**Background**
Pilots who fly by camera in parks and woods want a small craft with a high-definition picture that they can build and mend themselves. We will sell a 3-inch FPV quadcopter as a kit, about 500 a year, at a middle price. We are a small machine shop with milling, turning and some moulding. We cannot work carbon laminate, and we have no machine for balancing an assembled rotor.

**Goals**
- Carry a four-cell pack of 60 to 100 g: 16.8 V when full, 430 W sustained.
- In bursts, lift at least five times the flying weight with the heaviest pack.
- Let the pilot set the camera by hand from level to at least 30° up.
- Report its position when lost in grass.
- Connect to a computer without being taken apart.
- Let a bent rotor be changed with hand tools while the windings are kept. We must be able to supply rotors as spares ourselves.
- Offer an M2 thread beyond each motor for guards.

**Constraints**
- Fit a case bay of 210 × 175 × 70 mm with propellers on and pack off.
- Weigh no more than 170 g without pack.
- Every rotor mount carries 5.7 N of thrust. After a fall, 80 N upward at any motor mount must not bend the frame for good.
- Propellers: 76.2 mm three-blade, 1.5 mm shaft, two M2 screws 5 mm apart.
- Motors: four M2 on a 9 mm circle.
- Video unit: 33.5 mm square and 11.5 mm high, M2 holes on a 25.5 mm square, two antenna outlets. Control electronics use the same hole square.
- Camera: 19 mm across its M2 side holes.
- Pack: XT30 plug, held by a 12 mm strap.
- Used outdoors on grass, in dust and damp. It will crash often.

**Design reasoning**

**Four discs round a narrow body**

I start with the propellers, because they fix the plan. The camera cage comes out 28.8 mm wide above its feet. A 76.2 mm disc beside it with 3.5 mm to spare puts each motor 56 mm from the centre line. Fore and aft the discs only have to miss each other, so 80.2 mm between motors leaves 4 mm between tips.

The obvious alternative is a square layout. At 112 mm each way it would be 188 mm long, and the bay allows 175. At 80 mm each way the discs would cut through the body. The wide rectangle gives 188 × 156 mm over the discs.

Flying weight with a 100 g pack is about 245 g, or 2.4 N. Hover therefore needs 0.6 N a rotor. I expect about 3.6 N a rotor at 15 A, but size the structure for the 5.7 N in the brief.

**The plate that crashes**

Carbon laminate is the first thought for the frame, but we can't work it. I take 7075-T6 aluminium, milled and anodised, and accept about 17 g more. Separate arms would be cheaper to replace, but each needs a joint and more screws. I keep one base plate, 2.5 mm thick, and accept that a bent arm costs the whole plate.

The arms taper from nearly 10 mm at the body to about 7 mm at the motor. At the root, 9.6 mm wide and 41 mm from the motor, the section modulus is 9.6 × 2.5² / 6 = 10 mm³. Thrust gives 5.7 × 41 / 10 = 23 N/mm². With yield at 480 N/mm², the root bends for good at about 115 N. Just inside the front root a 4 mm hole leaves a strip 7.7 mm wide. That strip alone would stand about 85 N. A 2 mm plate would keep only 64% of this strength, so 2.5 mm stays.

The top plate is also 7075, thinned to 1.2 mm by a pocket underneath. It rests on two turned posts at the tail and the two cheeks of the camera cage at the nose. Between them it is screwed to the video unit, which hangs from it. The strap passes between plate and unit, in a way 18 mm wide and 2 mm high. At full thrust a 100 g pack presses with 22.8 / 0.245 × 0.1 = 9.3 N, so I count 10 N on the three moulded TPU pads.

**Turning the board to face the motors**

The control board is 32 mm square. Set straight, its corners would point toward the arms. Turned by 45°, each edge faces one motor and the three leads to it are short. The price is a bulge in the body, 46 mm wide, which lies between the discs. A tab toward the tail carries the capacitor. Silicone grommets keep vibration from the inertial sensor.

The pack feeds the board through an XT30 socket and an 18 AWG pair. The sustained load asked for is 29 A × 14.8 V = 430 W, just inside the socket's 30 A, which its maker allows only for short times; its steady rating is 15 A. Bursts would reach 60 A, so the processor reads a shunt, and must hold them to 30 A and throttle back to 15 A after two seconds. The model's limits are still 60 A and 30 A; both must be halved before release. There is no switch or fuse; pulling the plug isolates everything. USB is reached through the right cover and wakes only the processors, inertial sensor and log memory.

**A rotor that draws out by hand**

Complete bought motors would be simplest, but then our spares depend on someone else's range. Winding needs machines we lack. So I buy the wound stator, 14 mm across and 4 mm high, and make the rotor and base.

At 4,600 rpm a volt the motor gives 2.1 mN m an ampere: 0.015 N m at 7 A steady, and 0.03 N m at 15 A in bursts. If torque follows thrust, hover needs 0.03 × 0.6 / 3.6 = 0.005 N m, a third of the steady rating.

The bell is a 7075 cap with six spokes, pressed into a steel ring that carries twelve magnets. An all-steel bell would be heavier. The hardened shaft is pressed into the cap but slides in its two 2 × 5 × 2.5 mm bearings. Thrust lifts it, and a clip and shim under the lower bearing carry that force into the base. To change a rotor, the pilot takes the motor off its four screws, pulls the clip and draws out bell and shaft.

**Camera, aerials and skin**

The camera hangs between two TPU dampers inside milled cheeks. On each side one screw is the pivot and another runs in a curved slot, whose ends stop the tilt at 0° and 35°. Friction holds the angle. The 15 g camera with a 10 mm lever needs 1.5 N mm. Two slot screws at only 10 N each, with friction of 0.3 and a 6.2 mm radius, give 37 N mm. A geared or notched tilt would add parts for nothing.

The satellite module sits above the camera, facing the sky, in a soft holder that buttons onto two studs. Two antennas lean back and outward from the tail mount, in silicone liners. Their leads and the pack leads pass through the same mount.

EPDM covers close the sides and leave the video unit's flanks open to the air.

**Making five hundred**

Plates, cheeks, posts and motor parts are cut from stock, which needs no dedicated tooling. I spend mould money only on soft pieces: pads, dampers, covers and GPS holder. Bumper and tail mount are powder-printed in PA12, whose hollow and crossing shapes need no mould. PA12 is harder than rubber, so the bumper cushions less.

**Building it up**

Inserts and motors go on the base plate first, then the board on its grommets, posts and tail mount. The leads are soldered while the board is open on all sides. Then its top is varnished from a bottle in the kit, the sockets masked; its underside is done before it goes on, the two pack-lead holes masked with polyimide tape, which stays on to cover the joints. Covers, video unit and camera cage follow, then the bumper. The top plate goes on with its receiver already plugged in, and the GPS holder is buttoned on. Propellers come last, after the motor directions are checked. For service the top plate lifts off after the GPS holder, six screws and the two studs; its leads have plugs and slack.

**Against the brief**

- Bay 210 × 175 × 70 mm: met, at 188 × 156 × about 59 mm from screw heads to antenna tips.
- Mass 170 g: met by the sum of the parts, about 145 g; to be weighed.
- Thrust 5.7 N at each mount: met by the frame, 5.7 × 45 / 8 = 32 N/mm² in the strip beside the front hole; the shaft's press fit in the cap is to be tested.
- 80 N at a motor mount: met, about 85 N at the weakest strip taken alone.
- Five times flying weight: missed. I expect 4 × 3.6 / 2.4 = 6 from the motors at 60 A, still to be tested, but the socket's 30 A leaves about 6 × (30 / 60)^(2/3) = 3.8.
- 16.8 V and 430 W sustained: missed, as the socket may carry 29 A only for short times. The steady 15 A gives 15 × 14.8 = 222 W, about half. Even in bursts the 30 A limit allows 430 W only down to 430 / 30 = 14.3 V; below that the limit cuts the power, so bursts weaken toward the end of a pack. Socket heating and board cooling are to be tested. In still air the board would overheat. It depends on the propellers' air and short bursts, so the processor must throttle by the board's temperature too, which isn't in the model yet. Question to the buyer: may a larger plug, such as an XT60, win back power and lift?
- Pack of 60 to 100 g, XT30 and 12 mm strap: met, with an XT30 socket, a strap way of 18 × 2 mm, and 9.3 N from the heaviest pack on pads counted for 10 N.
- Camera from level to 30°: met, 0° to 35°.
- USB access and M2 threads beyond the motors: met, by a port of 18 × 8.6 mm for a plug of 12.35 × 6.5 mm, and an insert 9.1 mm out from each motor's axis.
- Position when lost in grass: the satellite module gives it while the pack is connected, but if the craft lies upside down its antenna faces the ground; to be tested. The processor is to send each fix in flight, so that the goggles keep the last one; as modelled it sends them only current and charge, so this must be added.
- Our own spare rotors: met. Changing one by hand: the fits and the clip allow it, but the motor leads are drawn without a spare loop. The slack needed to reach the clip is to be worked out, then tested.
- Given hole patterns and propeller fit: met, with 25.5 mm squares, a 9 mm motor circle, 19 mm across the camera, and a 1.5 mm shaft tip between M2 threads 5 mm apart.
- Grass, dust and damp: covers help, but damp still reaches the board through the windows in the base plate, so it is varnished on both sides. The motors have only their bearing shields; to be tested.
- Middle price: not costed; bought parts, machine time and moulds must be added up before release.

Other weak spots remain. The glued bells go out untrimmed, so vibration must be measured. The cover moulds shut off without draft and will wear there. The propeller screws rely on a dry nylon patch, because liquid thread lock can crack the polycarbonate hub; the patch wears with each change, so every spare propeller and every spare rotor comes with two new screws.

The model that follows has the XT30. A larger plug needs its own pocket in the tail mount and leads sized for 60 A, both still to be worked out. Release waits for the changes named above, the costing, the tests and the buyer's answer on the plug.

design.py (build123d, millimetres) builds the pieces and their assembly, and ends with product, the parts list, where each made piece names the folder of its shop programs. Its other words: bodies: what moves as one, the first standing still; joins: how the copies of a body hold; joints: a tree, each at 0 in the pose drawn; holds_by: the pair that keeps a setting, or hand, or load; stops: copies that meet at the end of a range; cables: drawn only; order: each copy with the way it comes from, and how far; show: about six seconds of the product at work; carries: the load of its use; yearly: how many are made in a year; spec: the ratings, loads, sizes and flows of such a product; drives: what moves each axis; tools: tool points with their payload; balances: it walks, flies, swims or balances. Part 1 of 2:

FILE: design.py
"""3-inch FPV quadcopter. x runs to the craft's left, y to the tail; heights count from the top of the base plate."""
from functools import cache
from math import atan, copysign, cos, pi, radians, sin, sqrt, tan

from build123d import *


# ---- Screws: M2 throughout, but for the two M1.6 of the video unit's locking plate
M2, M2_PITCH, M2_CORE, M2_CLEAR = 2, 0.4, 1.6, 2.2
SINK_D = 3.8  # ISO 7046 head
HEAD_H = 2  # ISO 4762 head
BUTTON_D, BUTTON_H = 3.5, 1.2  # button head
THIN_NUT_H, NUT_H, LOCK_NUT_H = 1, 1.6, 2.2
SIDES = (1, -1)  # left, right

# ---- Base plate. Outlines are corners (x, y, radius), left half only
BASE_T = 2.5
DECK = BASE_T + HEAD_H  # the craft stands on its screw heads
MOTOR_X, FRONT_Y, REAR_Y = 56, -38.2, 42
FRONT_ANGLE, REAR_ANGLE = -29, 26
MOTOR_PAD = [(-7, 3.6, 5), (-3.6, 5.7, 4), (0.5, 5.9, 6), (4.6, 7.3, 2.6), (7.4, 4.5, 3), (16.2, 0, 2.3)]  # along the arm, across it
BASE_TAIL = [(0, 36.5, 9), (10, 42.6, 4), (13.8, 38.5, 4), (13.8, 29.5, 6), (19.2, 24.7, 5)]
BASE_WAIST = [(18.8, 12.4, 8), (18.8, 3.8, 6), (23.9, -1.3, 3.5), (18.8, -6.4, 6), (18.8, -14.6, 6)]
NOSE_Y = -45
BASE_NOSE = [(16.8, -24.4, 3.5), (16.8, NOSE_Y, 3)]
MOTOR_PCD, MOTOR_RELIEF = 9, 4.8  # 9 mm four-hole motor mount
TIE_HOLE_AT, TIE_HOLE_D = (14, 22.4), 4
BASE_VENTS, BASE_VENT_R = [(8, -37, -28), (12, -11, 8), (7, 23, 31)], 3.5  # windows under camera and board (half width, from y, to y)
INSERT_AT, INSERT_D, INSERT_FLANGE_D, INSERT_FLANGE_T = 9.1, 3.2, 4.2, 0.4
INSERT_L, INSERT_EDGE = 2.3, 0.2
PRESS, RING_PRESS = 0.02, 0.04  # interference of small metal press fits, and of the flux ring

# ---- Top plate, posts and pads
POST_X, POST_Y, POST_D, POST_H, POST_THREAD, POST_EDGE = 9, 37.6, 3.5, 22.5, 5, 0.2
TOP_T = 2.5
TOP_Z = POST_H + TOP_T
STACK = 25.5  # 25.5 x 25.5 M2 pattern of board and video unit
SPARE_STACK = 20  # 20 x 20 M2 pattern
LUG_Z, LUG_R, POST_LUG_R = 19.5, 3, 3.7
TOP_FRONT_Y = -40.2
TOP_SIDE = [(0, 35.6, 8), (8.5, 41.2, 0), (11, 38, 0), (11, 12, 0), (13, 12, 0), (13, -12, 0), (14, -12, 0), (14, -28.6, 2), (16, -32, 1), (16, -37, 1),
            (14, TOP_FRONT_Y, 0.5), (10.5, TOP_FRONT_Y, 0.5), (7.5, -36, 2)]
TOP_BLEND = 2
SKIRT_X, SKIRT_Y = (12, 14), -26.4
STRAP_WAY, STRAP_DEPTH = 18, 1  # passage for a 12 mm strap
TOP_POCKET, TOP_POCKET_R, TOP_SKIN = (7.5, -29, 33.5), 2, 1.2  # lightening pocket underneath
SPARE_FRONT = (12.7, -31.8)
GPS_LEAD_Y, GPS_LEAD_SLOT = -33.2, (7.4, 3.2)  # passes a four-way JST-SH plug
PAD_PITCH, PAD_L, PAD_W, PAD_H, PAD_R, PAD_EDGE = 20.4, 19.2, 6.5, 1.6, 1.2, 0.5
STEM_X, STEM_HOLE, STEM_D, STEM_H = 4, 2.5, 2.4, 1.1  # pegs that place the self-adhesive pads

# ---- Camera cage. Side outlines are corners (y, z, radius)
CHEEK_IN, WEB_X, CHEEK_OUT, FOOT_X = 11.4, 12.8, 14.4, 16.2
CHEEK_BEVEL, FOOT_H = 0.7, 4.8
CHEEK_FRONT = [(TOP_FRONT_Y - 0.1, 24.8, 0), (-43.5, 24.8, 0), (-52.9, 12.6, 0), (-52.9, 6.6, 0), (-47.2, 0, 0)]
CHEEK_BACK = [(-31, 0, 0), (-31, 5.5, 0), (-31.3, 8.6, 2), (-25.4, 16.4, 2), (-28.6, POST_H, 0), (TOP_FRONT_Y - 0.1, POST_H, 0)]
RELIEF_R, RELIEF_IN = 1.1, 0.7  # corner under the top plate's edge
CHEEK_RECESS = [(-44.4, 19.2, 1.6), (-48.6, 13.4, 1.1), (-40.3, 5.4, 1.6), (-40.3, -3, 1.1), (-35.2, -3, 1.1), (-35.2, FOOT_H + 0.4, 0.5), (-22, FOOT_H + 0.4, 1.1),
                (-22, 19.6, 1.1), (-33.2, 19.6, 1.1), (-34.4, 18, 0.5), (-37.6, 18, 0.5), (-38.8, 19.2, 1.1)]  # inside radii
CHEEK_WINDOWS = [[(-50.9, 12.6, 1.1), (-50.9, 7.3, 1.1), (-46.8, 2.6, 1.1), (-44, 2.6, 1.1), (-44, 6, 1.1)],
                 [(-44.2, 18.9, 1.1), (-47.4, 14.4, 0.8), (-42.6, 16.6, 2), (-39.2, 16.9, 0.8), (-39.2, 18.9, 0.8)]]
WINDOW_BEVEL, WINDOW_BEVEL_ENDS = 0.4, (-41, -47.6)  # round the front of recess and lower window, as far back as these
FOOT_SCREW_X, FOOT_SCREW_Y, FOOT_THREAD = 14, (-42.2, -33.1), 3.1
STUD_X, STUD_Y, STUD_THREAD, STUD_RUN_OUT, STUD_EDGE = 12.9, -35.9, 2.5, 1, 0.3
STUD_HEAD_D, STUD_H = 2.2, 4.2
STUD_AF, STUD_COLLAR, STUD_NECK_D, STUD_NECK_H, STUD_TAP = 3, 1.2, 1.5, 1.6, STUD_THREAD + 1.5 * M2_PITCH
PIVOT = (-38.5, 14.3)
SPARE_PIVOT, SPARE_PIVOT_D = (-37.9, 11.4), 1.8
TILT, TILT_MAX = 25, 35
CLAMP_R, CLAMP_ANGLE, CLAMP_SLOT = 6.2, 63, 2.1  # the clamp screw lies this far below the lens axis' direction
DAMPER_SCREWS = [(-31, 17), (-37.7, 4.3)]
DAMPER = [(-27.4, 15.6, 2), (-30, 20.4, 2), (-42.6, 16.6, 2), (-47.6, 12.2, 2), (-39.4, 1.2, 2), (-34.6, 1.2, 2), (-33, 9.6, 2)]
DAMPER_BOSS_D, HEAT_INSERT_D, HEAT_INSERT_L = 5, 3, 3
WAFER_D, WAFER_H = 3.6, 0.8
HEAD_ROOM_W, HEAD_ROOM = 4.2, 0.5  # recesses inside the cheek, into which the camera screws back out a turn and a half

CAMERA_W, CAMERA_BOX, CAMERA_BACK, CAMERA_NECK, CAMERA_THREAD = 19, 16.2, 8, 2, 3.6
LENS_DROP, BARREL_D, LENS_D, LENS_RISE = 3.2, 18.4, 15.8, 1.4
BEZEL_AT, BEZEL_T, BEZEL_W, BEZEL_H, BEZEL_CORNER = 10, 1.8, 19.4, 20.4, 4

# ---- Chin bumper: plan outlines by height
BUMPER = {-DECK: [(4.2, -48.8), (8.4, -46.2)], 0.6: [(6, -55.6), (9.6, -50)], 5.8: [(4.6, -57), (9.6, -52.4)], 7: [(4.6, -56.6), (9.6, -52.2)]}
BUMPER_ROOM = {0: [(6, -49), (12, -45.6)], 3: [(5.8, -52.4), (12, -47.2)], 7.1: [(5.6, -54.7), (12, -49)]}
TONGUE_X, TONGUE_Y, CHIN_SCREW_AT = 8.2, -38.2, (5, -41.4)

# ---- GPS
GPS_AT, GPS_TILT, GPS_SIZE, GPS_PROUD, GPS_DEPTH = (-36.2, 31), 15, 11.2, 2.1, 2.6
HOLDER_W, HOLDER_BEVEL, HOLDER_DRAFT, HOLDER_GRIP = 16.4, 2, 1.5, 0.1  # the soft pocket grips by this much a side
HOLDER_SIDE = [(-29.2, TOP_Z, 0), (-29.5, 36, 0), (-44.2, 36, 0), (-47, 28.6, 0), (-44.8, 26, 0), (-42, TOP_Z, 0)]
HOLDER_EAR = [(7, -41.9), (10.5, -39.2), (13.4, -38.9), (15.7, -37.2), (15.7, -34.6), (13.6, -33), (7, -32.6)]
EAR_H, ARCH_R, ARCH_TOP = 3.6, 10.4, (-46, 31.7)
GPS_SOCKET_Y, GPS_PLUG_ROOM = 3.7, (3.5, -35.7, -31.3, 0.5)  # socket under the module, and the way to it

# ---- Video unit
VIDEO, VIDEO_R, VIDEO_Z, VIDEO_SIDE_H, VIDEO_H = 33.5, 3.2, 10, 8, 11.5
FIN_PITCH, FINS, FIN_T, FIN_KNEE, CROWN_X, VIDEO_THREAD = 2.4, 8, 0.9, (13.8, 11.1, 2.5), 9, 4
VENT_Y, VENT_Z, VENT_PITCH, VENTS = -12.8, 3.9, 1.75, (*range(9), 13, 14)
SOCKET_DEPTH, HARNESS_AT, COAX_AT = 3, (-6.5, 3.6), (4.5, 4)  # sockets (x, z) in the front face
HARNESS_PLUG, SIGNAL_PLUG, HARNESS_PLUG_L = (7, 2.8), (5, 2.8), 5  # JST-SH, six and four ways
UFL_AT, UFL_WELL = (7, 14.9, 5.6), (3.4, 5.4)  # U.FL receptacles in wells at the rear
UFL_D, UFL_H, UFL_PLUG_D, UFL_PLUG_H, UFL_TAIL = 2, 1.25, 2.6, 2.4, 3
LOCK_PLATE, LOCK_Y, LOCK_SCREW_X = (18, 4, 0.6), 14.4, 2.8  # the unit's plate over both plugs
M16, M16_PITCH, LOCK_SCREW_L = 1.6, 0.35, 3

# ---- Side covers. A section is (x at the foot, then x and z of three creases, x at the top)
COVER_WALL = 1.4
COVER_SECTIONS = {
    -38: (13.2, 13.2, 1, 13.2, 12.4, 13.2, 15, 13.2),
    -26: (13.2, 13.2, 1, 13.3, 12.4, 13.5, 15, 14.2),
    -24.6: (13.5, 13.6, 11, 13.6, 12.4, 13.8, 15, 14.3),
    -17.3: (15.4, 16.8, 6, 16.3, 10.2, 15.5, 15, 14.2),
    -11.4: (19, 19.4, 1.2, 16.9, 10.2, 15.5, 15, 14),
    -4: (24.6, 24.6, 4.4, 16.9, 10.2, 15.5, 15, 14),
    1.4: (24.6, 24.6, 4.4, 16.9, 10.2, 15.5, 15, 14),
    8.6: (19.4, 19.9, 2, 16.9, 10.2, 15.5, 15, 13),
    16.6: (17.2, 18.5, 2.8, 16.6, 12.6, 14.8, 14.3, 11.8),
    28.3: (15.4, 16.4, 3.6, 15.3, 11.8, 13.9, 13.6, 11.6),
    40: (15.4, 16.4, 3.6, 15, 11.4, 14.6, 14, 12),
}
COVER_PLAN = [(13.3, 40, 0), (13.3, 29.6, 5), (20.6, 22, 0), (19.3, 3.8, 6), (24.3, -1.3, 3.5), (19.3, -6.4, 6), (19.6, -38, 0)]
COVER_SIDE = [(-30.7, 0, 0), (33.4, 0, 0), (33.4, POST_H, 0), (17, POST_H, 0), (17, VIDEO_Z, 0.8), (-17.2, VIDEO_Z, 0.8), (-17.2, LUG_Z, 0), (-26.2, LUG_Z, 0),
              (-25, 16.4, 0), (-30.9, 8.4, 0)]
COVER_EAR_W, COVER_EAR_T, EYE_SQUEEZE = 5.6, 1.4, 0.2  # two ears under the video unit, and an eye round the post
EAR_PEG_D, EAR_PEG_H = 1.5, 1.6  # they enter the unit's lower screw holes
COVER_PEGS, PEG_D, PEG_L, PEG_BOSS_H, PEG_EDGE = [(12, -28.4), (14.2, 26.6)], M2_CLEAR + 0.15, 2.3, 1.5, 0.3  # toe and heel push into the base plate
COVER_LIP, COVER_LIP_Y = [(13.3, 18), (13.3, LUG_Z), (11.9, LUG_Z), (11.9, 21.3), (11.3, 22), (10.5, 22), (10.5, 18)], (-25, -19.5)  # behind the top plate's skirt
EYE_STRAP = [(7, 30.5), (11.2, 30.5), (11.2, POST_Y), (7, POST_Y)]
LEAD_NOTCH_Y, LEAD_NOTCH = (-18.4, 16.8), (7.6, 2.4)  # way for the motor leads
USB_PORT_Y, USB_PORT = 10.2, (18, 8.6)  # in the right cover, for a USB-C plug of 12.35 x 6.5 at 45 degrees

# ---- Tail mount and antennas
SLEEVE_D, CROSS_Z, CROSS_L, CROSS_W = 6.8, (5, 10.2, 15.4), 4, 1.1
ANTENNA_AT, ANTENNA_LEAN, ANTENNA_SPLAY = (7.1, 43.5, 21.5), 33.5, 19.5
ANTENNA_L, ANTENNA_SEAT, ANTENNA_STEM_D, ANTENNA_SOCKET_D = 39.2, 5, 3.4, 6.2
LINER_BORE, LINER_ID, LINER_OD = 4.4, 3.2, 4.7  # silicone liners take up the scatter of the printed sockets
ANTENNA_CAP_L, ANTENNA_CAP_D, ANTENNA_TIP_D, ANTENNA_KINK = 12, 10.8, 8.8, 5
XT30_AT, XT30_TILT, XT30_W, XT30_H, XT30_L, XT30_PITCH = (47, 17.6), 15, 5.2, 10.2, 10.4, 5  # Amass XT30U-M
XT30_RIM, XT30_CUP = 0.5, 3.3  # wall round the pins, solder cups
XT30_LIP, XT30_SHOULDER, XT30_LEAD_WAY = 0.8, 1.4, 3.6  # the lip takes the plug's pull, the shoulder its push
XT30_BEAD_AT, XT30_BEAD_R, XT30_BEAD_L = (2.95, 4.6), 0.7, 3  # the socket clicks in past two beads from below
MOUNT_WALL, MOUNT_PLAY, MOUNT_H = 0.9, 0.15, POST_H - COVER_EAR_T + EYE_SQUEEZE  # play a side
COAX_WAY, COAX_FALL = (3.6, 3.8), 15  # ways that pass the antennas' plugs
RECEIVER_Y, RECEIVER, RECEIVER_T, TAPE_T, RECEIVER_SOCKET = 26.5, 11, 2.2, 1, (4.3, 6.2, 3.4)

# ---- Control board, turned 45 degrees
BOARD_Y, BOARD, BOARD_T, BOARD_Z, BOARD_HOLE, BOARD_TURN = -1.3, 32, 1.6, 2, 3, 45
# A tab toward the tail carries the pack's minus pad, the capacitor and the converters
BOARD_TAB = [(16, 1.5, 1), (18.9, 1.5, 1), (28.8, 11.4, 2), (28.8, 17.6, 2), (15.9, 30.5, 4), (10, 24.6, 4), (10, 16, 1)]
GROMMET_D, GROMMET_TOP = 4, 0.8
PAD_OUT, PHASE_PADS = 14.6, (-8.7, -4.9, -1.1)  # solder pads, out from the middle and along each edge
PACK_PADS, PACK_HOLE = [(12.2, 3.6), (21.6, 8)], 2.8  # plus, minus
CAPACITOR_AT, CAPACITOR_D, CAPACITOR_L, CAPACITOR_PITCH, CAPACITOR_HOLE = (15.9, 23.2), 10, 10.5, 5, 1
BOARD_EDGES = {"rear left": 0, "rear right": 90, "front right": 180, "front left": 270}
PLUG_OUT, PLUG_ALONG, RECEIVER_PLUG_AT = 14, 5, (25.2, 18.2)  # mouths of the JST-SH sockets: video and GPS, and the receiver's on the tab
USB_AT, USB_STEP = (-5.8, 14.9), [(1.1, 16, 0.8), (-0.3, 17.4, 0.8), (-10.9, 17.4, 0.8), (-12.3, 16, 0.8)]

# ---- 1404 motor
MOTOR_FOOT_T, MOTOR_FOOT_D, MOTOR_HUB_D = 2, 3.5, 7.2
MOTOR_SEAT_D, TUBE_D, TUBE_TOP, SEAT_EDGE = 6.8, 6, 7.5, 0.12
BEARING_D, BEARING_W, BEARING_Z, SHOULDER_D = 5, 2.5, 0.4, 4.2  # MR52ZZ, 2 x 5 x 2.5
BEARING_BORE = BEARING_D - PRESS / 2
STATOR_D, STATOR_H, STATOR_Z, TEETH, TOOTH_W, YOKE_D, SHOE_T = 14, 4, 3.6, 9, 1.3, 7.6, 0.6
COIL_R, COIL_BUILD = (4.15, 6.2), 0.8  # as deep over the ends of a tooth as on its flanks
MAGNETS, MAGNET_ANGLE, AIR_GAP, MAGNET_TOP = 12, 24, 0.2, STATOR_Z + STATOR_H
BELL_D, RING_ID, RING_Z, RING_TOP, RING_EDGE = 18, 16.4, 2.7, 8.3, 0.15
CAP_Z, CAP_TOP, CAP_FLAT_D, CAP_LEDGE = 8, 10, 9.4, 8.8
CAP_BEVEL = [(BELL_D / 2, 8.6), (8.25, 9.35)]
COIL_ROOM, COIL_ROOM_Z = (3.85, 6.6), 8.85  # groove under the spokes, for the end turns
SPIGOT_ID, COMB_W, COMB_H = 14.8, 0.7, 0.8  # the spigot ends in a comb that spaces the magnets
WINDOW_R, WINDOW_ANGLES, SPOKE_W, WINDOW_CORNER = (4.7, 7.3), (48, 72), 0.9, 1.05
SHAFT_D, SHAFT_TIP_D, SHAFT_END, SHAFT_STEP, SHAFT_TOP, SHAFT_EDGE = 2, 1.5, -1.4, 9.9, 13, 0.15
COLLAR_D, SHAFT_PRESS, SHAFT_LEAD = 3, 0.02, (0.08, 0.3)  # the cap is pressed over a 15 degree lead-in, down to the collar
JOURNAL_PLAY = 0.01  # the shaft slides through both bearings, so the bell goes in and draws out by hand
JOURNAL_D = SHAFT_D - JOURNAL_PLAY
SHIM_D, SHIM_T, CLIP_GROOVE, CLIP_T, CLIP_PLAY = 3, 0.5, 1.5, 0.4, 0.05  # DIN 6799 1.5; end float
GLUE_GAP = 0.03

PROP_D, PROP_PITCH, BLADES, HUB_D, HUB_H, PROP_SCREWS = 76.2, 76.2, 3, 9.4, 5, 5
# A blade's sections: radius, width in plan, thickness. Each is a cambered four-digit aerofoil with a round nose
BLADE = [(3.6, 3.8, 1.9), (8, 4.8, 1.6), (13, 6.8, 1.25), (19, 8.4, 1.05), (26, 8.4, 0.9), (32, 7, 0.7), (36, 5, 0.55), (PROP_D / 2 - 0.1, 2.6, 0.4)]
BLADE_Z, BLADE_TAIL, BLADE_CAMBER, BLADE_STEEPEST = 3.2, 0.22, 0.05, 33

# name: (side, y, angle of the arm, angle of the bell, 1 for anticlockwise)
ROTORS = {"rear right": (-1, REAR_Y, 180 - REAR_ANGLE, 0, -1), "front right": (-1, FRONT_Y, 180 - FRONT_ANGLE, 40, 1),
          "rear left": (1, REAR_Y, REAR_ANGLE, 72, 1), "front left": (1, FRONT_Y, FRONT_ANGLE, 20, -1)}

UP = (Align.CENTER, Align.CENTER, Align.MIN)
DOWN = (Align.CENTER, Align.CENTER, Align.MAX)


# ---- Sketch helpers
def outline(corners, plane=Plane.XY):
    """A face through corners (x, y, radius)."""
    if sum(a[0] * b[1] - a[1] * b[0] for a, b in zip(corners, corners[1:] + corners[:1])) < 0:
        corners = corners[::-1]
    bends = []
    for k, (x, y, *radius) in enumerate(corners):
        corner, radius = Vector(x, y), sum(radius)
        back, on = ((Vector(*corners[n % len(corners)][:2]) - corner).normalized() for n in (k - 1, k + 1))
        half = radians(back.get_angle(on)) / 2
        leg, depth = radius / tan(half), radius / sin(half) - radius
        bends.append([corner + back * leg, corner + (back + on).normalized() * depth, corner + on * leg] if radius else [corner])
    edges = []
    for bend, following in zip(bends, bends[1:] + bends[:1]):
        if len(bend) > 1:
            edges.append(Edge.make_three_point_arc(*bend))
        edges.append(Edge.make_line(bend[-1], following[0]))
    return plane * Face(Wire(edges))


def both_sides(half):
    """The corners of a left half, followed by their mirror image."""
    return half + [(-x, *rest) for x, *rest in reversed(half) if x]


def turned(x, y, angle):
    return x * cos(radians(angle)) - y * sin(radians(angle)), x * sin(radians(angle)) + y * cos(radians(angle))


def square(pitch):
    return [(i * pitch / 2, j * pitch / 2) for j in SIDES for i in SIDES]


def bay(half, front, rear, radius=0):
    """A rectangle across the middle of the craft."""
    return outline(both_sides([(half, front, radius), (half, rear, radius)]))


def cross(plane, turn=45):
    with BuildSketch() as face:
        for angle in (turn, turn - 90):
            Rectangle(CROSS_L, CROSS_W, rotation=angle)
    return plane * face.sketch


def clamp_slot(width, plane=Plane.XY):
    """The way of the camera's clamp screw, in (y, z)."""
    with BuildSketch() as face:
        with BuildLine():
            way = CenterArc(PIVOT, CLAMP_R, 180 + CLAMP_ANGLE - TILT_MAX, TILT_MAX)
        SlotArc(way, width)
    return plane * face.sketch


ARMS = [Location((side * MOTOR_X, y, 0), arm) for side, y, arm, _, _ in ROTORS.values()]
MOTOR_HOLES = [turned(MOTOR_PCD / 2, 0, 45 + 90 * k) for k in range(4)]
MOTOR_SCREWS = [tuple((arm * Pos(*hole)).position)[:2] for arm in ARMS for hole in MOTOR_HOLES]
INSERTS = [tuple((arm * Pos(INSERT_AT, 0)).position)[:2] for arm in ARMS]
POSTS = [(side * POST_X, POST_Y) for side in SIDES]
STUDS = [(side * STUD_X, STUD_Y) for side in SIDES]
FOOT_SCREWS = [(side * FOOT_SCREW_X, y) for y in FOOT_SCREW_Y for side in SIDES]
CHIN_SCREWS = [(side * CHIN_SCREW_AT[0], CHIN_SCREW_AT[1]) for side in SIDES]
BOARD_SCREWS = [(x, y + BOARD_Y) for x, y in (turned(*hole, BOARD_TURN) for hole in square(STACK))]
TIE_HOLES = [(i * TIE_HOLE_AT[0], j * TIE_HOLE_AT[1]) for i in SIDES for j in SIDES]
PEG_HOLES = [(side * x, y) for side in SIDES for x, y in COVER_PEGS]
PADS = [(0, k * PAD_PITCH) for k in (-1, 0, 1)]
STEMS = [(side * STEM_X, y + side * STEM_X) for _, y in PADS for side in SIDES]
TOP_SINKS = POSTS + square(STACK) + square(SPARE_STACK) + [(side * SPARE_FRONT[0], SPARE_FRONT[1]) for side in SIDES]
CAP_HOLES = [turned(PROP_SCREWS / 2, 0, 90 * k) for k in range(4)]
CLAMP_AT = turned(CLAMP_R, 0, 180 + CLAMP_ANGLE)  # (y, z) on the camera
GPS_SEAT = Location((0, *GPS_AT), (-GPS_TILT, 0, 0))
XT30_SEAT = Location((0, *XT30_AT), (XT30_TILT - 90, 0, 0))
ANTENNA_SEATS = [Pos(side * ANTENNA_AT[0], *ANTENNA_AT[1:]) * Rot(X=-ANTENNA_LEAN) * Rot(Y=side * ANTENNA_SPLAY) * Rot(Z=90 - side * 90) for side in SIDES]
XT30_PLACE = XT30_SEAT * Pos(Z=-XT30_LIP - MOUNT_PLAY)
COAX_WAYS = [Location((seat * Pos(Z=-ANTENNA_SEAT)).position, (90 + COAX_FALL, 0, 0)) for seat in ANTENNA_SEATS]
BOARD_SEAT = Location((0, BOARD_Y, BOARD_Z), BOARD_TURN)
CAPACITOR_LEGS = [(0, side * CAPACITOR_PITCH / 2) for side in SIDES]
GPS_SOCKET = Location((0, GPS_SOCKET_Y, SOCKET_DEPTH - GPS_DEPTH), (180, 0, 0))
RECEIVER_SEAT = Pos(0, RECEIVER_Y, TOP_Z - TOP_SKIN - TAPE_T)
RECEIVER_PORT = Plane((RECEIVER / 2 - SOCKET_DEPTH, (RECEIVER - RECEIVER_SOCKET[1]) / 2, -RECEIVER_T - RECEIVER_SOCKET[2] / 2), (0, 1, 0), (1, 0, 0)).location
LOCK_Z = UFL_AT[2] + UFL_PLUG_H
LOCK_SCREWS = [(side * LOCK_SCREW_X, LOCK_Y) for side in SIDES]
HARNESS_SOCKET = Location((HARNESS_AT[0], SOCKET_DEPTH - VIDEO / 2, HARNESS_AT[1]), (90, 0, 0))
ANTENNA_SOCKETS = [Pos(side * UFL_AT[0], *UFL_AT[1:]) for side in SIDES]


# ---- Frame
def base_outline():
    def pad(y, angle):
        corners = MOTOR_PAD + [(u, -v, r) for u, v, r in reversed(MOTOR_PAD[:-1])]
        return [(MOTOR_X + turned(u, v, angle)[0], y + turned(u, v, angle)[1], r) for u, v, r in corners]
    return outline(both_sides(BASE_TAIL + pad(REAR_Y, REAR_ANGLE) + BASE_WAIST + pad(FRONT_Y, FRONT_ANGLE) + BASE_NOSE))


def make_base_plate():
    with BuildPart() as plate:
        extrude(base_outline(), -BASE_T)
        for vent in BASE_VENTS:
            extrude(bay(*vent, BASE_VENT_R), -BASE_T, mode=Mode.SUBTRACT)
        with Locations(*MOTOR_SCREWS, *BOARD_SCREWS, *POSTS, *FOOT_SCREWS, *PEG_HOLES):
            Hole(M2_CLEAR / 2)
        with Locations(*ARMS):
            Hole(MOTOR_RELIEF / 2)
        with Locations(*INSERTS, *CHIN_SCREWS):
            Hole(INSERT_D / 2)
        with Locations(*TIE_HOLES):
            Hole(TIE_HOLE_D / 2)
    return plate.part


def blended(face, radius):
    """The face with its sharp inside corners rounded for the cutter."""
    def hollow(corner):
        ring = [Vector(corner) + Vector(*turned(0.05, 0, 10 * k)) for k in range(36)]
        return sum(face.is_inside(point) for point in ring) > 19
    return face.fillet_2d(radius, [corner for corner in face.vertices() if hollow(corner)])


@cache
def top_outline():
    with BuildSketch() as plan:
        add(outline(both_sides(TOP_SIDE)))
        with Locations(*POSTS):
            Circle(POST_LUG_R)
        with Locations(*square(STACK)):
            Circle(LUG_R)
    return blended(plan.face(), TOP_BLEND)


@cache
def top_lugs():
    """What stands down from the top plate: four lugs, and a skirt from each front lug to the cheek."""
    with BuildSketch() as plan:
        with Locations(*square(STACK)):
            Circle(LUG_R)
        for side in SIDES:
            add(outline([(side * SKIRT_X[0], -STACK / 2), (side * SKIRT_X[0], SKIRT_Y), (side * SKIRT_X[1], SKIRT_Y), (side * SKIRT_X[1], -STACK / 2)]))
    return [blended(face, TOP_BLEND) if face.center().Y < 0 else face for face in plan.faces()]


def gps_lead_slot():
    with BuildSketch() as face:
        with Locations((0, GPS_LEAD_Y)):
            SlotOverall(*GPS_LEAD_SLOT)
    return face.sketch


def make_top_plate():
    with BuildPart() as plate:
        extrude(Pos(Z=POST_H) * top_outline(), TOP_T)
        for lug in top_lugs():
            extrude(Pos(Z=LUG_Z) * lug, POST_H - LUG_Z)
        with Locations((0, 0, POST_H)):
            Box(2 * STACK, STRAP_WAY, STRAP_DEPTH, align=UP, mode=Mode.SUBTRACT)
        extrude(bay(*TOP_POCKET, TOP_POCKET_R), TOP_Z - TOP_SKIN, mode=Mode.SUBTRACT)
        extrude(gps_lead_slot(), TOP_Z, mode=Mode.SUBTRACT)
        with Locations(Plane.XY.offset(TOP_Z)):
            with Locations(*TOP_SINKS):
                CounterSinkHole(M2_CLEAR / 2, SINK_D / 2, counter_sink_angle=90)
            with Locations(*STUDS):
                Hole(M2_CLEAR / 2)
            with Locations(*STEMS):
                Hole(STEM_HOLE / 2)
    return plate.part


def make_post():
    with BuildPart() as post:
        Cylinder(POST_D / 2, POST_H, align=UP)
        chamfer(post.edges().filter_by(GeomType.CIRCLE), POST_EDGE)
        with Locations(Pos(Z=POST_H), Rot(X=180)):
            Hole(M2 / 2, POST_THREAD)
            Hole(M2_CORE / 2, POST_THREAD + 3 * M2_PITCH)
    return post.part


def make_arm_insert():
    """Its shank is knurled."""
    with BuildPart() as insert:
        Cylinder((INSERT_D + 2 * PRESS) / 2, INSERT_L, align=DOWN)
        chamfer(insert.edges().sort_by(Axis.Z)[0], INSERT_EDGE)
        Cylinder(INSERT_FLANGE_D / 2, INSERT_FLANGE_T, align=UP)
        Hole(M2 / 2)
    return insert.part


def make_battery_pad():
    with BuildPart() as pad:
        with BuildSketch() as plan:
            for angle in (45, -45):
                Rectangle(PAD_L, PAD_W, rotation=angle)
            fillet(plan.vertices(), PAD_R)
        extrude(amount=PAD_H)
        fillet(pad.edges().group_by(Axis.Z)[-1], PAD_EDGE)
        with Locations(*[(side * STEM_X, side * STEM_X) for side in SIDES]):
            Cylinder(STEM_D / 2, STEM_H, align=DOWN)
        chamfer(pad.edges().group_by(Axis.Z)[0], 0.3)
    return pad.part


# ---- Camera cage
def tapped(depth):
    """A blind M2 hole at the current locations, drilled past its thread."""
    Hole(M2 / 2, depth)
    Hole(M2_CORE / 2, depth + 1.5 * M2_PITCH)


def cheek_outline():
    with BuildSketch() as side:
        add(outline(CHEEK_FRONT + CHEEK_BACK))
        with Locations((CHEEK_BACK[-1][0] + RELIEF_IN, POST_H + RELIEF_IN)):
            Circle(RELIEF_R, mode=Mode.SUBTRACT)
    return side.face()


def window_bevels():
    """The bevelled parts of recess and lower window, in (y, z)."""
    faces = []
    for corners, end in zip((CHEEK_RECESS, CHEEK_WINDOWS[0]), WINDOW_BEVEL_ENDS):
        with BuildSketch() as front:
            add(outline(corners))
            split(bisect_by=Plane.YZ.offset(end), keep=Keep.BOTTOM)
            fillet(front.vertices().group_by(Axis.X)[-1], RELIEF_R)
        faces.append(front.face())
    return faces


def pivot_room(plane=Plane.XY):
    """Over both pivot holes, in (y, z)."""
    with BuildSketch() as face:
        with BuildLine():
            way = Line(PIVOT, SPARE_PIVOT)
        SlotArc(way, HEAD_ROOM_W)
    return plane * face.sketch


@cache
def make_cheek_left():
    inner, web = Plane.YZ.offset(CHEEK_IN), Plane.YZ.offset(WEB_X)
    with BuildPart() as cheek:
        extrude(inner * cheek_outline(), CHEEK_OUT - CHEEK_IN)
        rim = cheek.faces().sort_by(Axis.X)[-1].edges()
        chamfer([e for e in rim if e.center().Y < TOP_FRONT_Y - 1 and e.center().Z > 1], CHEEK_BEVEL)
        foot = [(CHEEK_OUT, 0), (FOOT_X, 0), (FOOT_X, FOOT_H - (FOOT_X - CHEEK_OUT)), (CHEEK_OUT, FOOT_H)]
        extrude(outline(foot, Plane.XZ.offset(-CHEEK_BACK[0][0])), CHEEK_BACK[0][0] - NOSE_Y)
        extrude(outline(CHEEK_RECESS, web), FOOT_X, mode=Mode.SUBTRACT)
        for window in CHEEK_WINDOWS:
            extrude(outline(window, inner), FOOT_X, mode=Mode.SUBTRACT)
        for front in window_bevels():
            mouth = Face(front.outer_wire().offset_2d(WINDOW_BEVEL))
            extrude(Plane.YZ.offset(CHEEK_OUT) * -mouth, 2 * WINDOW_BEVEL, taper=45, mode=Mode.SUBTRACT)
        extrude(clamp_slot(CLAMP_SLOT, inner), FOOT_X, mode=Mode.SUBTRACT)
        for room in (pivot_room(inner), clamp_slot(HEAD_ROOM_W, inner)):
            extrude(room, HEAD_ROOM, mode=Mode.SUBTRACT)
        with Locations(web):
            with Locations(*DAMPER_SCREWS):
                Hole(M2_CLEAR / 2, WEB_X - CHEEK_IN)
            with Locations(PIVOT, SPARE_PIVOT):
                Hole(SPARE_PIVOT_D / 2, WEB_X - CHEEK_IN)
        with Locations(*[Location((FOOT_SCREW_X, y, 0), (180, 0, 0)) for y in FOOT_SCREW_Y]):
            tapped(FOOT_THREAD)
        with Locations((STUD_X, STUD_Y, POST_H)):
            tapped(STUD_TAP)
    return cheek.part


def make_cheek_right():
    return mirror(make_cheek_left(), Plane.YZ)


@cache
def make_damper_left():
    outer = Plane.YZ.offset(CHEEK_IN)
    with BuildPart() as damper:
        extrude(outline(DAMPER, outer), CAMERA_W / 2 - CHEEK_IN)
        with Locations(outer):
            with Locations(*DAMPER_SCREWS):
                Cylinder(DAMPER_BOSS_D / 2, HEAT_INSERT_L, align=DOWN)
                Hole(HEAT_INSERT_D / 2)
            with Locations(PIVOT):
                CounterBoreHole(CLAMP_SLOT / 2, WAFER_D / 2 + 0.15, WAFER_H + 0.1)
        extrude(clamp_slot(CLAMP_SLOT, outer), -HEAT_INSERT_L, mode=Mode.SUBTRACT)
        extrude(clamp_slot(WAFER_D + 0.3, outer), -WAFER_H - 0.1, mode=Mode.SUBTRACT)
    return damper.part


def make_damper_right():
    return mirror(make_damper_left(), Plane.YZ)


def make_stud():
    with BuildPart() as stud:
        with BuildSketch():
            RegularPolygon(STUD_AF / 2, 6, major_radius=False)
        extrude(amount=STUD_COLLAR)
        Cylinder(STUD_NECK_D / 2, STUD_H, align=UP)
        with Locations((0, 0, STUD_H)):
            Cylinder(STUD_HEAD_D / 2, STUD_H - STUD_COLLAR - STUD_NECK_H, align=DOWN)
        Cylinder(M2 / 2, TOP_T + STUD_THREAD, align=DOWN)
        ends = stud.edges().filter_by(GeomType.CIRCLE).sort_by(Axis.Z)
        chamfer([ends[0], ends[-1]], STUD_EDGE)
    return stud.part


def make_bumper():
    def plans(rows, back):
        return [outline(both_sides(half + [(half[-1][0], back)]), Plane.XY.offset(z)) for z, half in rows.items()]
    with BuildPart() as bumper:
        loft(plans(BUMPER, NOSE_Y - 0.1), ruled=True)
        loft(plans(BUMPER_ROOM, TONGUE_Y), ruled=True, mode=Mode.SUBTRACT)
        tongue = [(TONGUE_X, TONGUE_Y, 2), (TONGUE_X, NOSE_Y - 1, 0)]
        extrude(outline(both_sides(tongue), Plane.XY.offset(-DECK)), DECK - BASE_T)
        with Locations(*[Location((x, y, -DECK), (180, 0, 0)) for x, y in CHIN_SCREWS]):
            CounterSinkHole(M2_CLEAR / 2, SINK_D / 2, DECK - BASE_T, counter_sink_angle=90)
    return bumper.part


def holder_arch():
    """The room that the camera tilts into."""
    with BuildPart() as arch:
        with Locations(Location((0, *ARCH_TOP), (90 - TILT_MAX, 0, 0)) * Pos(0, -ARCH_R)):
            Cylinder(ARCH_R, 3 * ARCH_R)
    return arch.part


def holder_pocket():
    with BuildPart() as pocket:
        with Locations(GPS_SEAT):
            Box(GPS_SIZE - 2 * HOLDER_GRIP, GPS_SIZE - 2 * HOLDER_GRIP, 2 * GPS_DEPTH)
    return pocket.part


def make_gps_holder():
    """Soft: its ears button over the heads of the studs."""
    half = HOLDER_W / 2
    section = both_sides([(half - HOLDER_BEVEL, 0), (half, -HOLDER_BEVEL), (half + HOLDER_W * tan(radians(HOLDER_DRAFT)), -HOLDER_W)])
    with BuildPart() as holder:
        extrude(GPS_SEAT * outline(section, Plane.XZ), HOLDER_W, both=True)
        extrude(outline(HOLDER_SIDE, Plane.YZ), HOLDER_W, both=True, mode=Mode.INTERSECT)
        for side in SIDES:
            extrude(outline([(side * x, y) for x, y in HOLDER_EAR], Plane.XY.offset(TOP_Z)), EAR_H, taper=HOLDER_DRAFT)
        add([holder_arch(), holder_pocket()], mode=Mode.SUBTRACT)
        extrude(bay(*GPS_PLUG_ROOM), TOP_Z + EAR_H, mode=Mode.SUBTRACT)
        with Locations(*[Location((x, y, TOP_Z), (180, 0, 0)) for x, y in STUDS]):
            CounterBoreHole(STUD_NECK_D / 2, STUD_AF / sqrt(3) + 0.15, STUD_COLLAR + 0.1, EAR_H)
        with Locations(*[(x, y, TOP_Z + STUD_COLLAR + STUD_NECK_H) for x, y in STUDS]):
            Cylinder(STUD_HEAD_D / 2 + 0.05, EAR_H, align=UP, mode=Mode.SUBTRACT)
    return holder.part


# ---- Side covers
@cache
def cover_body(inset):
    """All that lies inside the left cover's outer face, moved in by inset."""
    def section(y, foot, x1, z1, x2, z2, x3, z3, top):
        corners = [(0, -6), (foot, -6), (foot, 0), (x1, z1), (x2, z2), (x3, z3), (top, POST_H), (top, POST_H + 6), (0, POST_H + 6)]
        return Wire.make_polygon([(x and x - inset, y, z) for x, z in corners])
    plan = [(x - inset, y, r) for x, y, r in COVER_PLAN] + [(0, COVER_PLAN[-1][1]), (0, COVER_PLAN[0][1])]
    with BuildPart() as body:
        add(Solid.make_loft([section(y, *row) for y, row in COVER_SECTIONS.items()], ruled=True))
        extrude(outline(plan), 2 * POST_H, both=True, mode=Mode.INTERSECT)
    return body.part


def cover(port):
    with BuildPart() as shell:
        with Locations(*[(STACK / 2, y, VIDEO_Z) for y in (STACK / 2, -STACK / 2)]):
            Cylinder(COVER_EAR_W / 2, COVER_EAR_T, align=DOWN)
            Box(STACK, COVER_EAR_W, COVER_EAR_T, align=(Align.MIN, Align.CENTER, Align.MAX))
            Cone(EAR_PEG_D / 2, EAR_PEG_D / 2 - 0.15, EAR_PEG_H, align=UP)
        add(cover_body(COVER_WALL / 2), mode=Mode.INTERSECT)
        add(cover_body(0) - cover_body(COVER_WALL))
        with BuildSketch(Plane.YZ):
            add(outline(COVER_SIDE))
            with Locations(*[(y, 0) for y in LEAD_NOTCH_Y]):
                RectangleRounded(LEAD_NOTCH[0], 2 * LEAD_NOTCH[1], 0.8, mode=Mode.SUBTRACT)
            if port:
                with Locations((USB_PORT_Y, 0)):
                    RectangleRounded(USB_PORT[0], 2 * USB_PORT[1], 2.5, mode=Mode.SUBTRACT)
        extrude(amount=2 * STACK, mode=Mode.INTERSECT)
        with Locations(*COVER_PEGS):
            Cylinder(PEG_D / 2, PEG_BOSS_H, align=UP)
            Cylinder(PEG_D / 2, PEG_L, align=DOWN)
        chamfer(shell.edges().group_by(Axis.Z)[0], PEG_EDGE)
        extrude(outline(COVER_LIP, Plane.XZ.offset(-COVER_LIP_Y[1])), COVER_LIP_Y[1] - COVER_LIP_Y[0])
        extrude(outline(EYE_STRAP, Plane.XY.offset(POST_H)), -COVER_EAR_T)
        with Locations((POST_X, POST_Y, POST_H)):
            Cylinder(SLEEVE_D / 2, COVER_EAR_T, align=DOWN)
            Hole(POST_D / 2)
    return shell.part


def make_cover_left():
    return cover(port=False)


def make_cover_right():
    return mirror(cover(port=True), Plane.YZ)


# ---- Tail
def xt30_outline(more=0):
    w, h = XT30_W / 2 + more, XT30_H / 2 + more
    return outline([(w, h, 2.2 + more), (-w, h, 2.2 + more), (-w, -h, 0.4), (w, -h, 0.4)])

def make_tail_mount():
    pocket, width = XT30_L + 2 * MOUNT_PLAY, XT30_W + 2 * MOUNT_PLAY
    downward = (Align.CENTER, Align.MIN, Align.MAX)
    with BuildPart() as mount:
        with Locations(*POSTS):
            Cylinder(SLEEVE_D / 2, MOUNT_H, align=UP)
        with Locations((0, POST_Y - 2, 0)):
            Box(2 * POST_X, 2, MOUNT_H, align=(Align.CENTER, Align.MIN, Align.MIN))
        with Locations(XT30_SEAT):
            Box(width + 2 * MOUNT_WALL, XT30_H + 2 * (MOUNT_WALL + 2 * MOUNT_PLAY), XT30_LIP + pocket + XT30_SHOULDER, align=DOWN)
        with Locations(*ANTENNA_SEATS):
            Cylinder(ANTENNA_SOCKET_D / 2, ANTENNA_SEAT + 2, align=DOWN)
        with Locations(*[(x, y, POST_H - MOUNT_PLAY) for x, y in POSTS]):
            Cylinder(POST_LUG_R + MOUNT_PLAY, 5, align=UP, mode=Mode.SUBTRACT)
        with Locations(*[(x, y, MOUNT_H) for x, y in POSTS]):
            Cylinder(SLEEVE_D / 2 + MOUNT_PLAY, 5, align=UP, mode=Mode.SUBTRACT)
            Hole(POST_D / 2 + MOUNT_PLAY)
        # The socket's pocket and the way of its leads are open below; the plug's nose passes the lip
        with Locations(XT30_SEAT * Pos(0, -XT30_H / 2 - MOUNT_PLAY, -XT30_LIP)):
            Box(width, POST_H, pocket, align=downward, mode=Mode.SUBTRACT)
            with Locations((0, MOUNT_WALL)):
                Box(XT30_LEAD_WAY, POST_H, 2 * XT30_L, align=downward, mode=Mode.SUBTRACT)
        extrude(XT30_SEAT * xt30_outline(0.1 - XT30_RIM), -XT30_LIP, mode=Mode.SUBTRACT)
        with Locations(*[XT30_PLACE * Pos(side * XT30_BEAD_AT[0], XT30_BEAD_AT[1], -XT30_L / 2) for side in SIDES]):
            Cylinder(XT30_BEAD_R, XT30_BEAD_L)
        with Locations(*ANTENNA_SEATS):
            Cylinder(LINER_BORE / 2, 2 * ANTENNA_SEAT, mode=Mode.SUBTRACT)
        with Locations(*COAX_WAYS):
            Sphere(min(COAX_WAY) / 2 - 0.05, mode=Mode.SUBTRACT)
        with BuildSketch(*COAX_WAYS):
            RectangleRounded(*COAX_WAY, 1.2)
        extrude(amount=XT30_L, mode=Mode.SUBTRACT)
        for side in SIDES:
            for z in CROSS_Z:
                extrude(cross(Plane((side * POST_X, POST_Y, z), z_dir=(side, 0, 0))), SLEEVE_D, mode=Mode.SUBTRACT)
        extrude(XT30_SEAT * cross(Plane((0, -XT30_H / 2 + 0.5, -3.2), z_dir=(0, -1, 0)), 0), 2, mode=Mode.SUBTRACT)
    return mount.part


def make_antenna():
    neck, stem, cap, tip = ANTENNA_L - ANTENNA_CAP_L, ANTENNA_STEM_D / 2, ANTENNA_CAP_D / 2, ANTENNA_TIP_D / 2
    profile = [(0, -1.4), (stem + 0.2, -1.4), (stem + 0.5, 0), (cap - 0.7, 0, 0.5), (cap, 2.2), (cap - 0.15, 2.4), (cap, 2.6), (tip, ANTENNA_CAP_L, 0.9), (0, ANTENNA_CAP_L)]
    with BuildPart() as radome:
        revolve(outline(profile, Plane.XZ), Axis.Z)
        with PolarLocations(0, 4, 10):
            with Locations(Location(((cap + tip) / 2, 0, 8), (0, -6, 0))):
                Box(1, 1.2, 10, mode=Mode.SUBTRACT)
    with BuildPart() as antenna:
        with Locations((0, 0, neck)):
            Cylinder(stem, neck + ANTENNA_SEAT, align=DOWN)
            add(radome.part, rotation=(0, ANTENNA_KINK, 0))
    return antenna.part


def make_liner():
    return ring(LINER_OD, LINER_ID, ANTENNA_SEAT)


def make_xt30():
    with BuildPart() as socket:
        extrude(xt30_outline(), -XT30_L)
        extrude(xt30_outline(-XT30_RIM), -5.5, mode=Mode.SUBTRACT)
        with Locations((0, XT30_PITCH / 2, -1), (0, -XT30_PITCH / 2, -1)):
            Cylinder(1, XT30_L + XT30_CUP - 1, align=DOWN)
    return socket.part


# ---- Electronics
def make_capacitor():
    with BuildPart() as can:
        Cylinder(CAPACITOR_D / 2, CAPACITOR_L, align=UP)
        fillet(can.edges().filter_by(GeomType.CIRCLE), 0.5)
        with Locations(*CAPACITOR_LEGS):
            Cylinder(0.3, BOARD_T + 0.8, align=DOWN)
    return can.part


def board_outline():
    corners = [(*turned(BOARD / 2, BOARD / 2, angle), (BOARD - STACK) / 2) for angle in BOARD_EDGES.values() if angle]
    return outline(BOARD_TAB + USB_STEP + corners)


def make_control_board():
    with BuildPart() as board:
        extrude(board_outline(), BOARD_T)
        with Locations(*square(STACK)):
            Hole(BOARD_HOLE / 2)
        with Locations(*PACK_PADS):
            Hole(PACK_HOLE / 2)
        with Locations(CAPACITOR_AT), Locations(*CAPACITOR_LEGS):
            Hole(CAPACITOR_HOLE / 2)
    return board.part


def make_grommet():
    with BuildPart() as grommet:
        Cylinder(GROMMET_D / 2, BOARD_Z - THIN_NUT_H, align=DOWN)
        Cylinder(BOARD_HOLE / 2, BOARD_T, align=UP)
        with Locations((0, 0, BOARD_T)):
            Cone(GROMMET_D / 2, GROMMET_D / 2 - 0.2, GROMMET_TOP, align=UP)
        Hole(M2 / 2 + 0.03)
    return grommet.part


def make_video_unit():
    half, pad = VIDEO / 2, LUG_Z - VIDEO_Z
    crown = both_sides([(CROWN_X, VIDEO_H), FIN_KNEE, (half - 0.8, VIDEO_SIDE_H + 0.6), (half - 0.8, VIDEO_SIDE_H)])
    with BuildPart() as unit:
        with BuildSketch():
            RectangleRounded(VIDEO, VIDEO, VIDEO_R)
        extrude(amount=VIDEO_SIDE_H)
        chamfer(unit.edges().filter_by(Axis.Z, reverse=True), 0.5)
        with Locations(*square(STACK)):
            Cylinder(2.6, pad, align=UP)
        with Locations((0, 0, VIDEO_SIDE_H)):
            Box(VIDEO - 2, FINS * FIN_PITCH - 1, 0.5, align=UP)
            Box(2 * CROWN_X, VIDEO - 3, pad - VIDEO_SIDE_H - 0.2, align=UP)
            with Locations(*[(x * 1.18, y) for x, y in square(STACK)]):
                Box(2, FIN_T, 1.2, align=UP)
        for k in range(FINS):
            extrude(outline(crown, Plane.XZ.offset((k - (FINS - 1) / 2) * FIN_PITCH)), FIN_T / 2, both=True)
        with BuildSketch(Plane.YZ.offset(half), Plane.YZ.offset(-half)):
            with Locations(*[(VENT_Y + VENT_PITCH * k, VENT_Z) for k in VENTS]):
                RectangleRounded(1.25, 4.2, 0.35)  # vents
            with Locations((-0.2, 6.9)):
                SlotOverall(12, 0.9)  # card slot
            with Locations((6.8, 3.5)):
                SlotOverall(2.6, 1.6)  # link button
            with Locations((3.2, 3.5)):
                Circle(0.65)  # status lamp
            with Locations((0, 1.1)):
                Rectangle(VIDEO - 2 * VIDEO_R, 0.3)  # seam of the case
        extrude(amount=0.9, both=True, mode=Mode.SUBTRACT)
        with Locations(*[(x, y, pad) for x, y in square(STACK)], *[Location((x, y, 0), (180, 0, 0)) for x, y in square(STACK)]):
            Hole(M2 / 2, VIDEO_THREAD)
        extrude(HARNESS_SOCKET * plug_outline(HARNESS_PLUG), SOCKET_DEPTH, mode=Mode.SUBTRACT)
        with Locations(*ANTENNA_SOCKETS):
            Box(*UFL_WELL, VIDEO_H, align=UP, mode=Mode.SUBTRACT)
            Cylinder(UFL_D / 2, UFL_H, align=UP)
        with Locations((0, LOCK_Y + 0.5, LOCK_Z)):
            Box(LOCK_PLATE[0] + 0.4, LOCK_PLATE[1] + 1.4, VIDEO_H, align=UP, mode=Mode.SUBTRACT)
        with Locations(*[(x, y, LOCK_Z) for x, y in LOCK_SCREWS]):
            Hole(M16 / 2, LOCK_SCREW_L + 0.5)
        with Locations((COAX_AT[0], -half, COAX_AT[1])):
            Box(10, 1, 4)  # cover of the camera's socket
    return unit.part


def make_lock_plate():
    with BuildPart() as plate:
        with BuildSketch():
            with Locations((0, LOCK_Y)):
                RectangleRounded(*LOCK_PLATE[:2], 1)
            with Locations(*LOCK_SCREWS):
                Circle(M16 / 2 + 0.1, mode=Mode.SUBTRACT)
        extrude(amount=LOCK_PLATE[2])
    return plate.part


def plug_outline(size, more=0):
    """Keyed by two cut corners."""
    w, h = (length / 2 + more for length in size)
    return outline(both_sides([(w - 0.6, h), (w, h - 0.6), (w, -h)]))


def lead_plug(size):
    with BuildPart() as plug:
        extrude(plug_outline(size, PRESS / 2), HARNESS_PLUG_L)
        chamfer(plug.edges().group_by(Axis.Z)[0], 0.3)
        with Locations((0, 0, HARNESS_PLUG_L)):
            Box(size[0] + 1, size[1], 1, align=DOWN)
    return plug.part


def make_antenna_plug():
    with BuildPart() as plug:
        Cylinder(UFL_PLUG_D / 2, UFL_PLUG_H, align=UP)
        with Locations(Location((0, 0, UFL_H + 0.35), (-90, 0, 0))):
            Cylinder(0.7, UFL_TAIL, align=UP)
        Cylinder((UFL_D - PRESS) / 2, UFL_H, align=UP, mode=Mode.SUBTRACT)
    return plug.part


def bezel(plane, less=0):
    w, h, c = BEZEL_W / 2 - less, BEZEL_H / 2 - less, BEZEL_CORNER - less / 2
    return outline(both_sides([(w - c, h, 1), (w, h - c, 1), (w, c - h, 1), (w - c, -h, 1)]), plane)


LENS_PLANE = Plane((0, 0, -LENS_DROP), x_dir=(1, 0, 0), z_dir=(0, -1, 0))


def make_camera():
    """About its pivot, looking along -y."""
    with BuildPart() as camera:
        with BuildSketch(LENS_PLANE.offset(-CAMERA_BACK)):
            RectangleRounded(CAMERA_BOX, CAMERA_BOX, 2)
        extrude(amount=CAMERA_BACK + CAMERA_NECK)
        with Locations(LENS_PLANE.offset(CAMERA_NECK)):
            Cylinder(BARREL_D / 2, BEZEL_AT - BEZEL_T - CAMERA_NECK, align=UP)
        extrude(bezel(LENS_PLANE.offset(BEZEL_AT)), -BEZEL_T)
        chamfer(camera.faces().sort_by(Axis.Y)[0].edges(), 0.4)
        extrude(bezel(LENS_PLANE.offset(BEZEL_AT), 1.1), -0.4, mode=Mode.SUBTRACT)
        with Locations(Plane.YZ):
            with Locations((0, 0), CLAMP_AT):
                Cylinder(2.2, CAMERA_W)
        with Locations(*[Location((side * CAMERA_W / 2, *at), (0, side * 90, 0)) for side in SIDES for at in ((0, 0), CLAMP_AT)]):
            Hole(M2 / 2, CAMERA_THREAD)
    return camera.part


def make_lens():
    with BuildPart() as lens:
        with BuildSketch(Plane.XZ):
            with BuildLine():
                TangentArc((0, LENS_RISE), (LENS_D / 2, 0), tangent=(1, 0))
                Polyline((LENS_D / 2, 0), (0, 0), (0, LENS_RISE))
            make_face()
        revolve(axis=Axis.Z)
    return lens.part


def make_gps_module():
    """Shield can, board and ceramic block."""
    with BuildPart() as module:
        with BuildSketch(Plane.XY.offset(-GPS_DEPTH)):
            RectangleRounded(GPS_SIZE, GPS_SIZE, 0.5)
        extrude(amount=GPS_DEPTH + GPS_PROUD - 0.1)
        extrude(GPS_SOCKET * plug_outline(SIGNAL_PLUG), SOCKET_DEPTH, mode=Mode.SUBTRACT)
    return module.part


def make_gps_patch():
    with BuildPart() as patch:
        with BuildSketch(Plane.XY.offset(GPS_PROUD)):
            RectangleRounded(GPS_SIZE - 0.2, GPS_SIZE - 0.2, 0.5)
        extrude(amount=-0.1)
    return patch.part


def make_receiver():
    with BuildPart() as receiver:
        Box(RECEIVER, RECEIVER, RECEIVER_T, align=DOWN)
        with Locations((0, -RECEIVER / 2 + 2, -RECEIVER_T)):
            Box(3, 3, 3, align=DOWN)  # ceramic aerial
        with Locations((RECEIVER / 2, RECEIVER / 2, -RECEIVER_T)):
            Box(*RECEIVER_SOCKET, align=Align.MAX)
        extrude(RECEIVER_PORT * plug_outline(SIGNAL_PLUG), SOCKET_DEPTH, mode=Mode.SUBTRACT)
    return receiver.part


def make_tape():
    with BuildPart() as tape:
        Box(RECEIVER - 1, RECEIVER - 1, TAPE_T, align=DOWN)
    return tape.part


# ---- Motor
def motor_foot():
    with BuildSketch() as plan:
        Circle(MOTOR_HUB_D / 2)
        for angle in (45, -45):
            SlotCenterToCenter(MOTOR_PCD, MOTOR_FOOT_D, rotation=angle)
    return blended(plan.face(), 1.05)


def make_motor_base():
    with BuildPart() as base:
        extrude(motor_foot(), MOTOR_FOOT_T)
        Cylinder(MOTOR_SEAT_D / 2, STATOR_Z, align=UP)
        Cylinder(TUBE_D / 2 - GLUE_GAP, TUBE_TOP, align=UP)
        Hole(SHOULDER_D / 2)
        Cylinder(BEARING_BORE / 2, BEARING_Z + BEARING_W, align=UP, mode=Mode.SUBTRACT)
        with Locations((0, 0, TUBE_TOP)):
            Hole(BEARING_BORE / 2, BEARING_W)
        rims = base.edges().filter_by(GeomType.CIRCLE).group_by(Axis.Z)
        chamfer([*rims[-1], *rims[0].filter_by(lambda rim: rim.radius == BEARING_BORE / 2)], SEAT_EDGE)
        with Locations(*MOTOR_HOLES):
            Hole(M2 / 2)
    return base.part


def make_stator_core():
    with BuildPart() as core:
        with BuildSketch(Plane.XY.offset(STATOR_Z)):
            Circle(STATOR_D / 2)
            Circle(STATOR_D / 2 - SHOE_T, mode=Mode.SUBTRACT)
            with PolarLocations(STATOR_D / 2, TEETH, 180 / TEETH):
                Rectangle(2, 0.9, mode=Mode.SUBTRACT)
            with PolarLocations((YOKE_D + STATOR_D - SHOE_T) / 4 - 0.1, TEETH):
                Rectangle((STATOR_D - YOKE_D) / 2, TOOTH_W)
            Circle(YOKE_D / 2)
            Circle(TUBE_D / 2, mode=Mode.SUBTRACT)
        extrude(amount=STATOR_H)
    return core.part


def make_winding():
    """Nine coils and the ring of links between them."""
    inner, outer = COIL_R
    with BuildPart() as coil:
        with BuildSketch(Plane.YZ.offset(inner)):
            with Locations((0, STATOR_Z + STATOR_H / 2)):
                RectangleRounded(TOOTH_W + 2 * COIL_BUILD, STATOR_H + 2 * COIL_BUILD, 1)
        extrude(amount=outer - inner)
        with Locations((0, 0, STATOR_Z)):
            Box(STATOR_D, TOOTH_W, STATOR_H, align=UP, mode=Mode.SUBTRACT)
    with BuildPart() as winding:
        with PolarLocations(0, TEETH):
            add(coil.part)
        with BuildSketch(Plane.XY.offset(STATOR_Z - 0.05)):
            Circle(inner + 0.6)
            Circle(inner + 0.2, mode=Mode.SUBTRACT)
        extrude(amount=-0.3)
    return winding.part


def cap_windows(outer):
    """Six windows between the spokes, narrow and wide in turn, out to the given radius."""
    faces = []
    for k in range(6):
        half = WINDOW_ANGLES[k % 2] / 2
        apex = SPOKE_W / 2 / sin(radians(half))
        with BuildSketch() as window:
            Circle(outer)
            Circle(WINDOW_R[0], mode=Mode.SUBTRACT)
            add(outline([(apex, 0), (apex + BELL_D, BELL_D * tan(radians(half))), (apex + BELL_D, -BELL_D * tan(radians(half)))]), mode=Mode.INTERSECT)
            fillet(window.vertices(), WINDOW_CORNER)
        faces.append(Rot(Z=60 * k) * window.face())
    return faces


def make_bell_cap():
    bore, seat, foot = SHAFT_D / 2, (RING_ID + RING_PRESS) / 2, MAGNET_TOP - COMB_H
    profile = [(bore, CAP_Z + SEAT_EDGE), (bore + SEAT_EDGE, CAP_Z), (COIL_ROOM[0], CAP_Z), (COIL_ROOM[0], COIL_ROOM_Z), (COIL_ROOM[1], COIL_ROOM_Z), (COIL_ROOM[1], CAP_Z),
               (SPIGOT_ID / 2, CAP_Z), (SPIGOT_ID / 2, foot), (seat - SEAT_EDGE, foot), (seat, foot + SEAT_EDGE), (seat, RING_TOP), (BELL_D / 2, RING_TOP), *CAP_BEVEL,
               (CAP_FLAT_D / 2, CAP_TOP), (bore, CAP_TOP)]
    with BuildPart() as cap:
        revolve(outline(profile, Plane.XZ), Axis.Z)
        with BuildSketch(Plane.XY.offset(MAGNET_TOP)):
            Circle(BELL_D / 2)
            with PolarLocations(RING_ID / 2, MAGNETS):
                Rectangle(3, COMB_W, mode=Mode.SUBTRACT)
        extrude(amount=-COMB_H, mode=Mode.SUBTRACT)
        for window in cap_windows(WINDOW_R[1]):
            extrude(window, CAP_TOP, mode=Mode.SUBTRACT)
        for ledge in cap_windows(BELL_D / 2 + 2):
            extrude(Pos(Z=CAP_LEDGE) * ledge, 2, mode=Mode.SUBTRACT)
        with Locations(*CAP_HOLES):
            Hole(M2 / 2)
    return cap.part


def make_flux_ring():
    with BuildPart() as ring:
        with Locations((0, 0, RING_Z)):
            Cylinder(BELL_D / 2, RING_TOP - RING_Z, align=UP)
        Hole(RING_ID / 2)
        rims = ring.edges().filter_by(GeomType.CIRCLE)
        chamfer([rim for rim in rims if rim.center().Z > RING_Z + 1 or rim.radius > RING_ID / 2 + RING_EDGE], RING_EDGE)
    return ring.part


def make_magnet():
    inner, outer, top = STATOR_D / 2 + AIR_GAP, RING_ID / 2 - GLUE_GAP, MAGNET_TOP
    with BuildPart() as magnet:
        revolve(outline([(inner, top - STATOR_H), (outer, top - STATOR_H), (outer, top), (inner, top)], Plane.XZ), Axis.Z, MAGNET_ANGLE)
    return magnet.part


CLIP_Z = BEARING_Z - SHIM_T - CLIP_T


def make_shaft():
    journal, seat, tip, groove = JOURNAL_D / 2, (SHAFT_D + SHAFT_PRESS) / 2, SHAFT_TIP_D / 2, CLIP_GROOVE / 2
    edge, land, shoulder = SHAFT_EDGE, CLIP_Z - CLIP_PLAY, CLIP_Z + CLIP_T
    profile = [(0, SHAFT_END), (journal - edge, SHAFT_END), (journal, SHAFT_END + edge), (journal, land), (groove, land), (groove, shoulder), (journal, shoulder),
               (journal, TUBE_TOP), (COLLAR_D / 2, TUBE_TOP), (COLLAR_D / 2, CAP_Z), (seat, CAP_Z), (seat, SHAFT_STEP - SHAFT_LEAD[1]), (seat - SHAFT_LEAD[0], SHAFT_STEP),
               (tip, SHAFT_STEP), (tip, SHAFT_TOP - edge), (tip - edge, SHAFT_TOP), (0, SHAFT_TOP)]
    with BuildPart() as shaft:
        revolve(outline(profile, Plane.XZ), Axis.Z)
    return shaft.part
